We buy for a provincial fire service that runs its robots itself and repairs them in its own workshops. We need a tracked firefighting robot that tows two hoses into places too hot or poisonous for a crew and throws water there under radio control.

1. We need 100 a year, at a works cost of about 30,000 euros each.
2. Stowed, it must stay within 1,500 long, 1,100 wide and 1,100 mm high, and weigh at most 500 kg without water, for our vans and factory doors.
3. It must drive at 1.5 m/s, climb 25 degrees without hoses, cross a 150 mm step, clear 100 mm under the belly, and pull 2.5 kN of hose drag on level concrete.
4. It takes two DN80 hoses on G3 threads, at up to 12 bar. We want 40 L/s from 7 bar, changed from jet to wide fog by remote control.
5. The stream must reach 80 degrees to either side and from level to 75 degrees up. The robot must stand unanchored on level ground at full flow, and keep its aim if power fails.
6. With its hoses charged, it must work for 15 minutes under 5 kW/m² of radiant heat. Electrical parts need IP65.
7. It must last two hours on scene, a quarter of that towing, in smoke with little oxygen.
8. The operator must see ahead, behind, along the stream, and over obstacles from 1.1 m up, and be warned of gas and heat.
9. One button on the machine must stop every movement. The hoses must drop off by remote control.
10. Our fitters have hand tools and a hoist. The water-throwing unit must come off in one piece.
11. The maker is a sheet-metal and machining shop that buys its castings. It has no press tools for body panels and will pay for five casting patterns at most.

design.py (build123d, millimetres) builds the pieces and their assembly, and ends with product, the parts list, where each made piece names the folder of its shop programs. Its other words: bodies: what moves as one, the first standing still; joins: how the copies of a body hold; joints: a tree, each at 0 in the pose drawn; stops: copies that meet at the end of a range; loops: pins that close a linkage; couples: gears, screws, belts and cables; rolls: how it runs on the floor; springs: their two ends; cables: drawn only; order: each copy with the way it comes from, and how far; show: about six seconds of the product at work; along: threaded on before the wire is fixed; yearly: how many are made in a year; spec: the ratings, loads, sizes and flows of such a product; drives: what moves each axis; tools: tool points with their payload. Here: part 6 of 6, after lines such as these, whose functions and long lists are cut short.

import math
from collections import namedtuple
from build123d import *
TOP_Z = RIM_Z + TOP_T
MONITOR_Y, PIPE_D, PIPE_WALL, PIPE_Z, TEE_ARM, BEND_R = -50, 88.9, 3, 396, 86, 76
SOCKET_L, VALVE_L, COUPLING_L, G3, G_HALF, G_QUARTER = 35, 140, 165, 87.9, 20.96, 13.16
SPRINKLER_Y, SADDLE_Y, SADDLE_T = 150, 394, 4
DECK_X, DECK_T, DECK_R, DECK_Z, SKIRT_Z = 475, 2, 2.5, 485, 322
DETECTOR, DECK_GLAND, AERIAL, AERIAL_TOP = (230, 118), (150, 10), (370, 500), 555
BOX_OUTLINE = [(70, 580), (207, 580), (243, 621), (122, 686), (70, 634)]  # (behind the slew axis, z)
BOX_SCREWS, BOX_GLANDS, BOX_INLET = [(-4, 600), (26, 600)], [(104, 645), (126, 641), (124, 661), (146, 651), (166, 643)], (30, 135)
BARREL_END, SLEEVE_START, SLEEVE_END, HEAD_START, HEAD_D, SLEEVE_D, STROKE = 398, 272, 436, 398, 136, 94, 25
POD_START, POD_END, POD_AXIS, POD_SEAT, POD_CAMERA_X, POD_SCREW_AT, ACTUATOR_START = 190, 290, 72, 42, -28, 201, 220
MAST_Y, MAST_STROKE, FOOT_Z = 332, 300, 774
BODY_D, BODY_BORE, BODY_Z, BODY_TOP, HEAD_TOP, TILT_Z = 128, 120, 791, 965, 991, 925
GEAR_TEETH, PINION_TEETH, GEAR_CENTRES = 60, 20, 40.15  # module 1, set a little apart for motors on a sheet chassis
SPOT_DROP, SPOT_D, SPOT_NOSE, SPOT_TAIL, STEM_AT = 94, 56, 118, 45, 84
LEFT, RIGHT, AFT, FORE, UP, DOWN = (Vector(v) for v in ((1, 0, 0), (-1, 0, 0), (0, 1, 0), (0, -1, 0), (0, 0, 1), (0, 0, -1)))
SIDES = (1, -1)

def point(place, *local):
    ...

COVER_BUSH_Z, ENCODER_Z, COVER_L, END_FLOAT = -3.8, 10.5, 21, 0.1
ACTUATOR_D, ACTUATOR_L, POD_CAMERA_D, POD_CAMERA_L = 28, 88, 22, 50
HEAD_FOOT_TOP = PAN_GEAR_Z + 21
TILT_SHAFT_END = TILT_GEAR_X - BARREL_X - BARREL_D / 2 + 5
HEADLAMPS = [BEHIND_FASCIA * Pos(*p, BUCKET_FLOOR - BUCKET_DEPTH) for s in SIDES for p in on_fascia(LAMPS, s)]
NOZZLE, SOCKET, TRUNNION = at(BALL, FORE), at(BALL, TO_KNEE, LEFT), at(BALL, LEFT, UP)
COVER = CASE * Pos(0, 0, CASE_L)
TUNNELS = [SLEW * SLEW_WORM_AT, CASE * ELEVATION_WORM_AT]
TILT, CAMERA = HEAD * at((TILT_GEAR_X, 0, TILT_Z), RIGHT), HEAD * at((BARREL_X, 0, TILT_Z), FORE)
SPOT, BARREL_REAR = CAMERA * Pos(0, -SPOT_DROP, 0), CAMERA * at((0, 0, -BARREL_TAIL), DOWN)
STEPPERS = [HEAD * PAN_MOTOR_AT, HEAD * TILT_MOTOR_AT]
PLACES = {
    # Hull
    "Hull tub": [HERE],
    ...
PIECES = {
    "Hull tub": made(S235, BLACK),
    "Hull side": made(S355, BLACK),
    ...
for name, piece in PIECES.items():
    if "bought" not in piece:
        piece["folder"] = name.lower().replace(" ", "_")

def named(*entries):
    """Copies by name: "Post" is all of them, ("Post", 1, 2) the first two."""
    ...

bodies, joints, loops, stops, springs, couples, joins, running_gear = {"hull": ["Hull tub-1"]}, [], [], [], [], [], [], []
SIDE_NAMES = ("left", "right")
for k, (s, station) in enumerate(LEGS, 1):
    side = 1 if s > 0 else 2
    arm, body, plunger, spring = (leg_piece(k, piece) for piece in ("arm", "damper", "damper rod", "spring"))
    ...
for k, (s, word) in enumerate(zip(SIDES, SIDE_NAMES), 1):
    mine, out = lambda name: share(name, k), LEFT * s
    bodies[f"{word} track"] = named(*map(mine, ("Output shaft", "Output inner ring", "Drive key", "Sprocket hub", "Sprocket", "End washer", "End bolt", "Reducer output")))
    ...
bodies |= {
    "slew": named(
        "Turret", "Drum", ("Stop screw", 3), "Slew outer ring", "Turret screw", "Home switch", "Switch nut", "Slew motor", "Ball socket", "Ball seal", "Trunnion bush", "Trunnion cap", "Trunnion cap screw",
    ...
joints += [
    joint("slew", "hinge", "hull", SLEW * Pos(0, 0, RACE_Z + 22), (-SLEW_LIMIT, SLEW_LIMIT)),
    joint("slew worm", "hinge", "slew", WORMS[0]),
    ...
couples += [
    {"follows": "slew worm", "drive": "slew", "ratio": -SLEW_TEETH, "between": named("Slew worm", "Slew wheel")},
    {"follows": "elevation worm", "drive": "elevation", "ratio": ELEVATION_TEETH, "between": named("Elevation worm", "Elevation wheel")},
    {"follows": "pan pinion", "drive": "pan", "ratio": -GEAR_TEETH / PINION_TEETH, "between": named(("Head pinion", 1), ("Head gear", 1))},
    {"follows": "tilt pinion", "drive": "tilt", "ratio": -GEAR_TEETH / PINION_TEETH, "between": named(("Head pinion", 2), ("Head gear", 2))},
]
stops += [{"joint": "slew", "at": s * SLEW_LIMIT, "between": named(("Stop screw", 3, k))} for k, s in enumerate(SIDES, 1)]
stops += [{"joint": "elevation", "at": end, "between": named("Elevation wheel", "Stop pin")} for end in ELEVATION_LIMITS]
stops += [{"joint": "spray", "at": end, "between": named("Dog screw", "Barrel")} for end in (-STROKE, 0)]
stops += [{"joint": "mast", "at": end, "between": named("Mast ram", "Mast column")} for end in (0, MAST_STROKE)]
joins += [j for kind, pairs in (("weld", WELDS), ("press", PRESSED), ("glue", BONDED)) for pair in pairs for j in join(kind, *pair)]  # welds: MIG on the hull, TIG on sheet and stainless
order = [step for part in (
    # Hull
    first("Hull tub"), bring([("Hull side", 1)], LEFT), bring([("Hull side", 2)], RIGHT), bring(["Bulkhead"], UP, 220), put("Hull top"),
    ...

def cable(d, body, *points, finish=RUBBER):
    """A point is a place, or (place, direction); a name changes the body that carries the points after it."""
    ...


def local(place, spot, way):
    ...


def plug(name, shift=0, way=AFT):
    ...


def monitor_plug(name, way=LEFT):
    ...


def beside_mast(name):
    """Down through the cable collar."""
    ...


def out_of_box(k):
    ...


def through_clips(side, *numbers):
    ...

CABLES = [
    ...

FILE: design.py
    # Under the deck
    *(
        cable(4, "hull", plug("lamps", -s), beside_mast(f"lamp {1 - s + k}"), ((s * 50, 212, 452 - 6 * k), (s, -1, 0)), ((s * 240, 70 - 10 * k, 458), (s, -0.5, -0.2)), *through_clips(s, *clips), local(HEADLAMPS[1 - s + k], (0, 0, -16), UP))
        for s in SIDES for k, clips in enumerate(((4, 3), (5, 6)))
    ),
    *(cable(4, "hull", plug("valves", -s), beside_mast(f"valve {k}"), ((4 * s - 44, 268, 452), FORE), ((s * 30, 200, 408), FORE), ((s * 30, SPRINKLER_Y + 15, PIPE_Z), FORE)) for k, s in enumerate(SIDES)),
    *(
        cable(4, "hull", plug("release", -s), beside_mast(f"release {k}"), ((-62, 340, 440), AFT), ((s * 60, 470, 366), AFT), ((s * 90, 540, 346), AFT), ((s * 140, 598, 338), (s, 1, 0)), local(PLACES["Hose coupling"][k], (0, 63, 48), UP))
        for k, s in enumerate(SIDES)
    ),
    # Monitor
    cable(
        8, "hull", plug("monitor"), beside_mast("monitor"), ((20, 220, 440), FORE), ((24, 140, 446), FORE), ((110, 60, 450), (1, -1, 0)), ((*DECK_GLAND, DECK_Z - 10), UP), ((*DECK_GLAND, DECK_Z + 26), UP),
        ((170, 48, 558), (0.5, 1, 0)), ((188, 135, 540), (0, 1, -0.3)), ((140, 180, 520), (-1, 0, -0.2)), ((62, 112, 512), (-1, -0.8, 0)),  # this loop reaches round the drum at full slew
        "slew", ((BOX_INLET[0], MONITOR_Y + BOX_INLET[1], BOX_OUTLINE[0][1] - 26), UP), ((BOX_INLET[0], MONITOR_Y + BOX_INLET[1], BOX_OUTLINE[0][1] + 8), UP), monitor_plug("supply", RIGHT)),
    cable(4, "slew", monitor_plug("slew"), *out_of_box(0), ((-76, 10, 640), FORE), ((-78, -90, 636), FORE), local(TUNNELS[0], (0, -22, -90), AFT)),
    cable(3, "slew", monitor_plug("home"), *out_of_box(1), ((-30, 30, 690), LEFT), ((70, 4, 650), (1, -0.6, -1)), ((100, -30, 596), FORE), local(PLACES["Home switch"][0], (0, 0, 18), DOWN)),
    cable(3, "slew", monitor_plug("encoder"), *out_of_box(2), ((-30, 34, 700), LEFT), ((110, -20, 700), (1, -1, 0)), ((146, -90, 711), FORE), local(COVER, (14, 0, ENCODER_Z + 13), DOWN)),
    cable(4, "slew", monitor_plug("elevation"), *out_of_box(3), ((-34, 44, 712), LEFT), ((90, -10, 664), (0.6, -1, -0.6)), ((142, -100, 630), FORE), local(TUNNELS[1], (0, 22, -80), FORE)),
    cable(4, "slew", monitor_plug("nozzle"), *out_of_box(4), ((-70, 30, 700), FORE), ((-66, -110, 760), FORE), "elevation", ((-30, -260, 782), FORE), local(NOZZLE, (0, POD_AXIS, POD_START), UP), local(NOZZLE, (0, POD_AXIS, ACTUATOR_START), UP)),
    cable(3, "elevation", ((-30, -260, 782), FORE), local(NOZZLE, (POD_CAMERA_X, POD_AXIS, POD_START), UP), local(NOZZLE, (POD_CAMERA_X, POD_AXIS, POD_END - POD_CAMERA_L), UP)),
    # Mast and head
    cable(7, "hull", plug("head"), ((-14, 272, 570), DOWN), beside_mast("head"), ((0, 258, 400), DOWN), ((0, MAST_Y - 42, TOP_Z + 30), AFT), ((0, MAST_Y, TOP_Z + 70), UP), "mast", ((0, MAST_Y, FOOT_Z - 20), UP), ((0, MAST_Y, HEAD_FOOT_TOP - 20), UP)),
    cable(3, "pan", ((0, MAST_Y, HEAD_FOOT_TOP + 3), UP), ((8, MAST_Y + 2, 858), UP), local(STEPPERS[0], (0, 18, -16), FORE)),
    cable(3, "pan", ((0, MAST_Y, HEAD_FOOT_TOP + 3), UP), ((7, MAST_Y - 2, 855), UP), ((12, MAST_Y - 2, TILT_Z - GEAR_CENTRES - 18), UP)),
    cable(
        4, "pan", ((0, MAST_Y, HEAD_FOOT_TOP + 3), UP), ((6, MAST_Y - 8, 853), FORE), ((10, MAST_Y - 30, 885), UP), ((4, MAST_Y - 8, TILT_Z - 4), (-1, 1, 0.5)),
        "tilt", local(TILT, (0, 0, -21), UP), local(TILT, (0, 0, TILT_SHAFT_END), UP), local(CAMERA, (23, 0, 0), RIGHT)),
    cable(3, "tilt", local(CAMERA, (0, -25, 44), DOWN * -1), local(CAMERA, (0, -36, STEM_AT), FORE), local(SPOT, (0, 18, STEM_AT), FORE)),
]


product = {
    "name": "Tracked firefighting robot",
    "yearly": 100,
    "pieces": PIECES,
    "bodies": bodies,
    "joins": joins,
    "joints": joints,
    "stops": stops,
    "loops": loops,
    "couples": couples,
    "springs": springs,
    "rolls": {"along": list(FORE), "wheels": [["wheel 2", "Tyre-3"], ["wheel 6", "Tyre-11"]], "driven_by": "wheel 2"},
    "drives": [
        *({"joint": f"{word} track", "by": named(("Track motor", k), ("Track rotor", k)), "rated": 145, "peak": 300, "speed": 1125, "brake": True} for k, word in enumerate(SIDE_NAMES, 1)),
        {"joint": "slew", "by": named("Slew motor", "Slew motor shaft"), "rated": 70, "peak": 100, "speed": 12.5},
        {"joint": "elevation", "by": named("Elevation motor", "Elevation motor shaft"), "rated": 60, "peak": 90, "speed": 10},
        {"joint": "spray", "by": named("Sleeve actuator", "Actuator rod"), "rated": 300, "peak": 300, "speed": 6},
        {"joint": "mast", "by": named("Mast column", "Mast ram"), "rated": 500, "peak": 500, "speed": 20},
        {"joint": "pan", "by": named(("Stepper", 1), ("Stepper shaft", 1)), "rated": 4, "peak": 4, "speed": 30, "brake": True},
        {"joint": "tilt", "by": named(("Stepper", 2), ("Stepper shaft", 2)), "rated": 4, "peak": 4, "speed": 15, "brake": True},
    ],
    "tools": [{"on": "Spray sleeve-1", "at": list(point(NOZZLE, 0, 0, SLEEVE_END)), "payload_kg": 1}],  # the water in the nozzle
    "cables": CABLES,
    "order": order,
    "show": [
        {"move": {"left track": 360, "right track": 360, "mast": MAST_STROKE}, "seconds": 1.5},
        {"light": True, "seconds": 0.3},
        {"move": {"slew": 50, "elevation": 45, "pan": 50, "tilt": 25}, "seconds": 1.5},
        {"move": {"slew": -50, "elevation": 60, "pan": -50, "spray": -STROKE}, "seconds": 1.7},
        {"move": {"slew": 0, "elevation": 0, "pan": 0, "tilt": 0, "spray": 0, "mast": 0}, "seconds": 1.5},
    ],
    "spec": {
        "size": [950, 1355, 991],
        "grams": 440000,
        "volts": 48,
        "ip": 65,
        "loads": [{"on": "Barrel-1", "newtons": 1700, "way": list(AFT)}, {"in": "Feed pipe-1", "bar": 12}],  # the recoil, and the supply
        "flows": [{"of": "water", "bar": 12, "in": list(point(p, 0, 0, COUPLING_L - 30)), "out": list(point(NOZZLE, 0, 0, SLEEVE_END - 16)), "bore": 5} for p in PLACES["Hose coupling"]],
    },
}
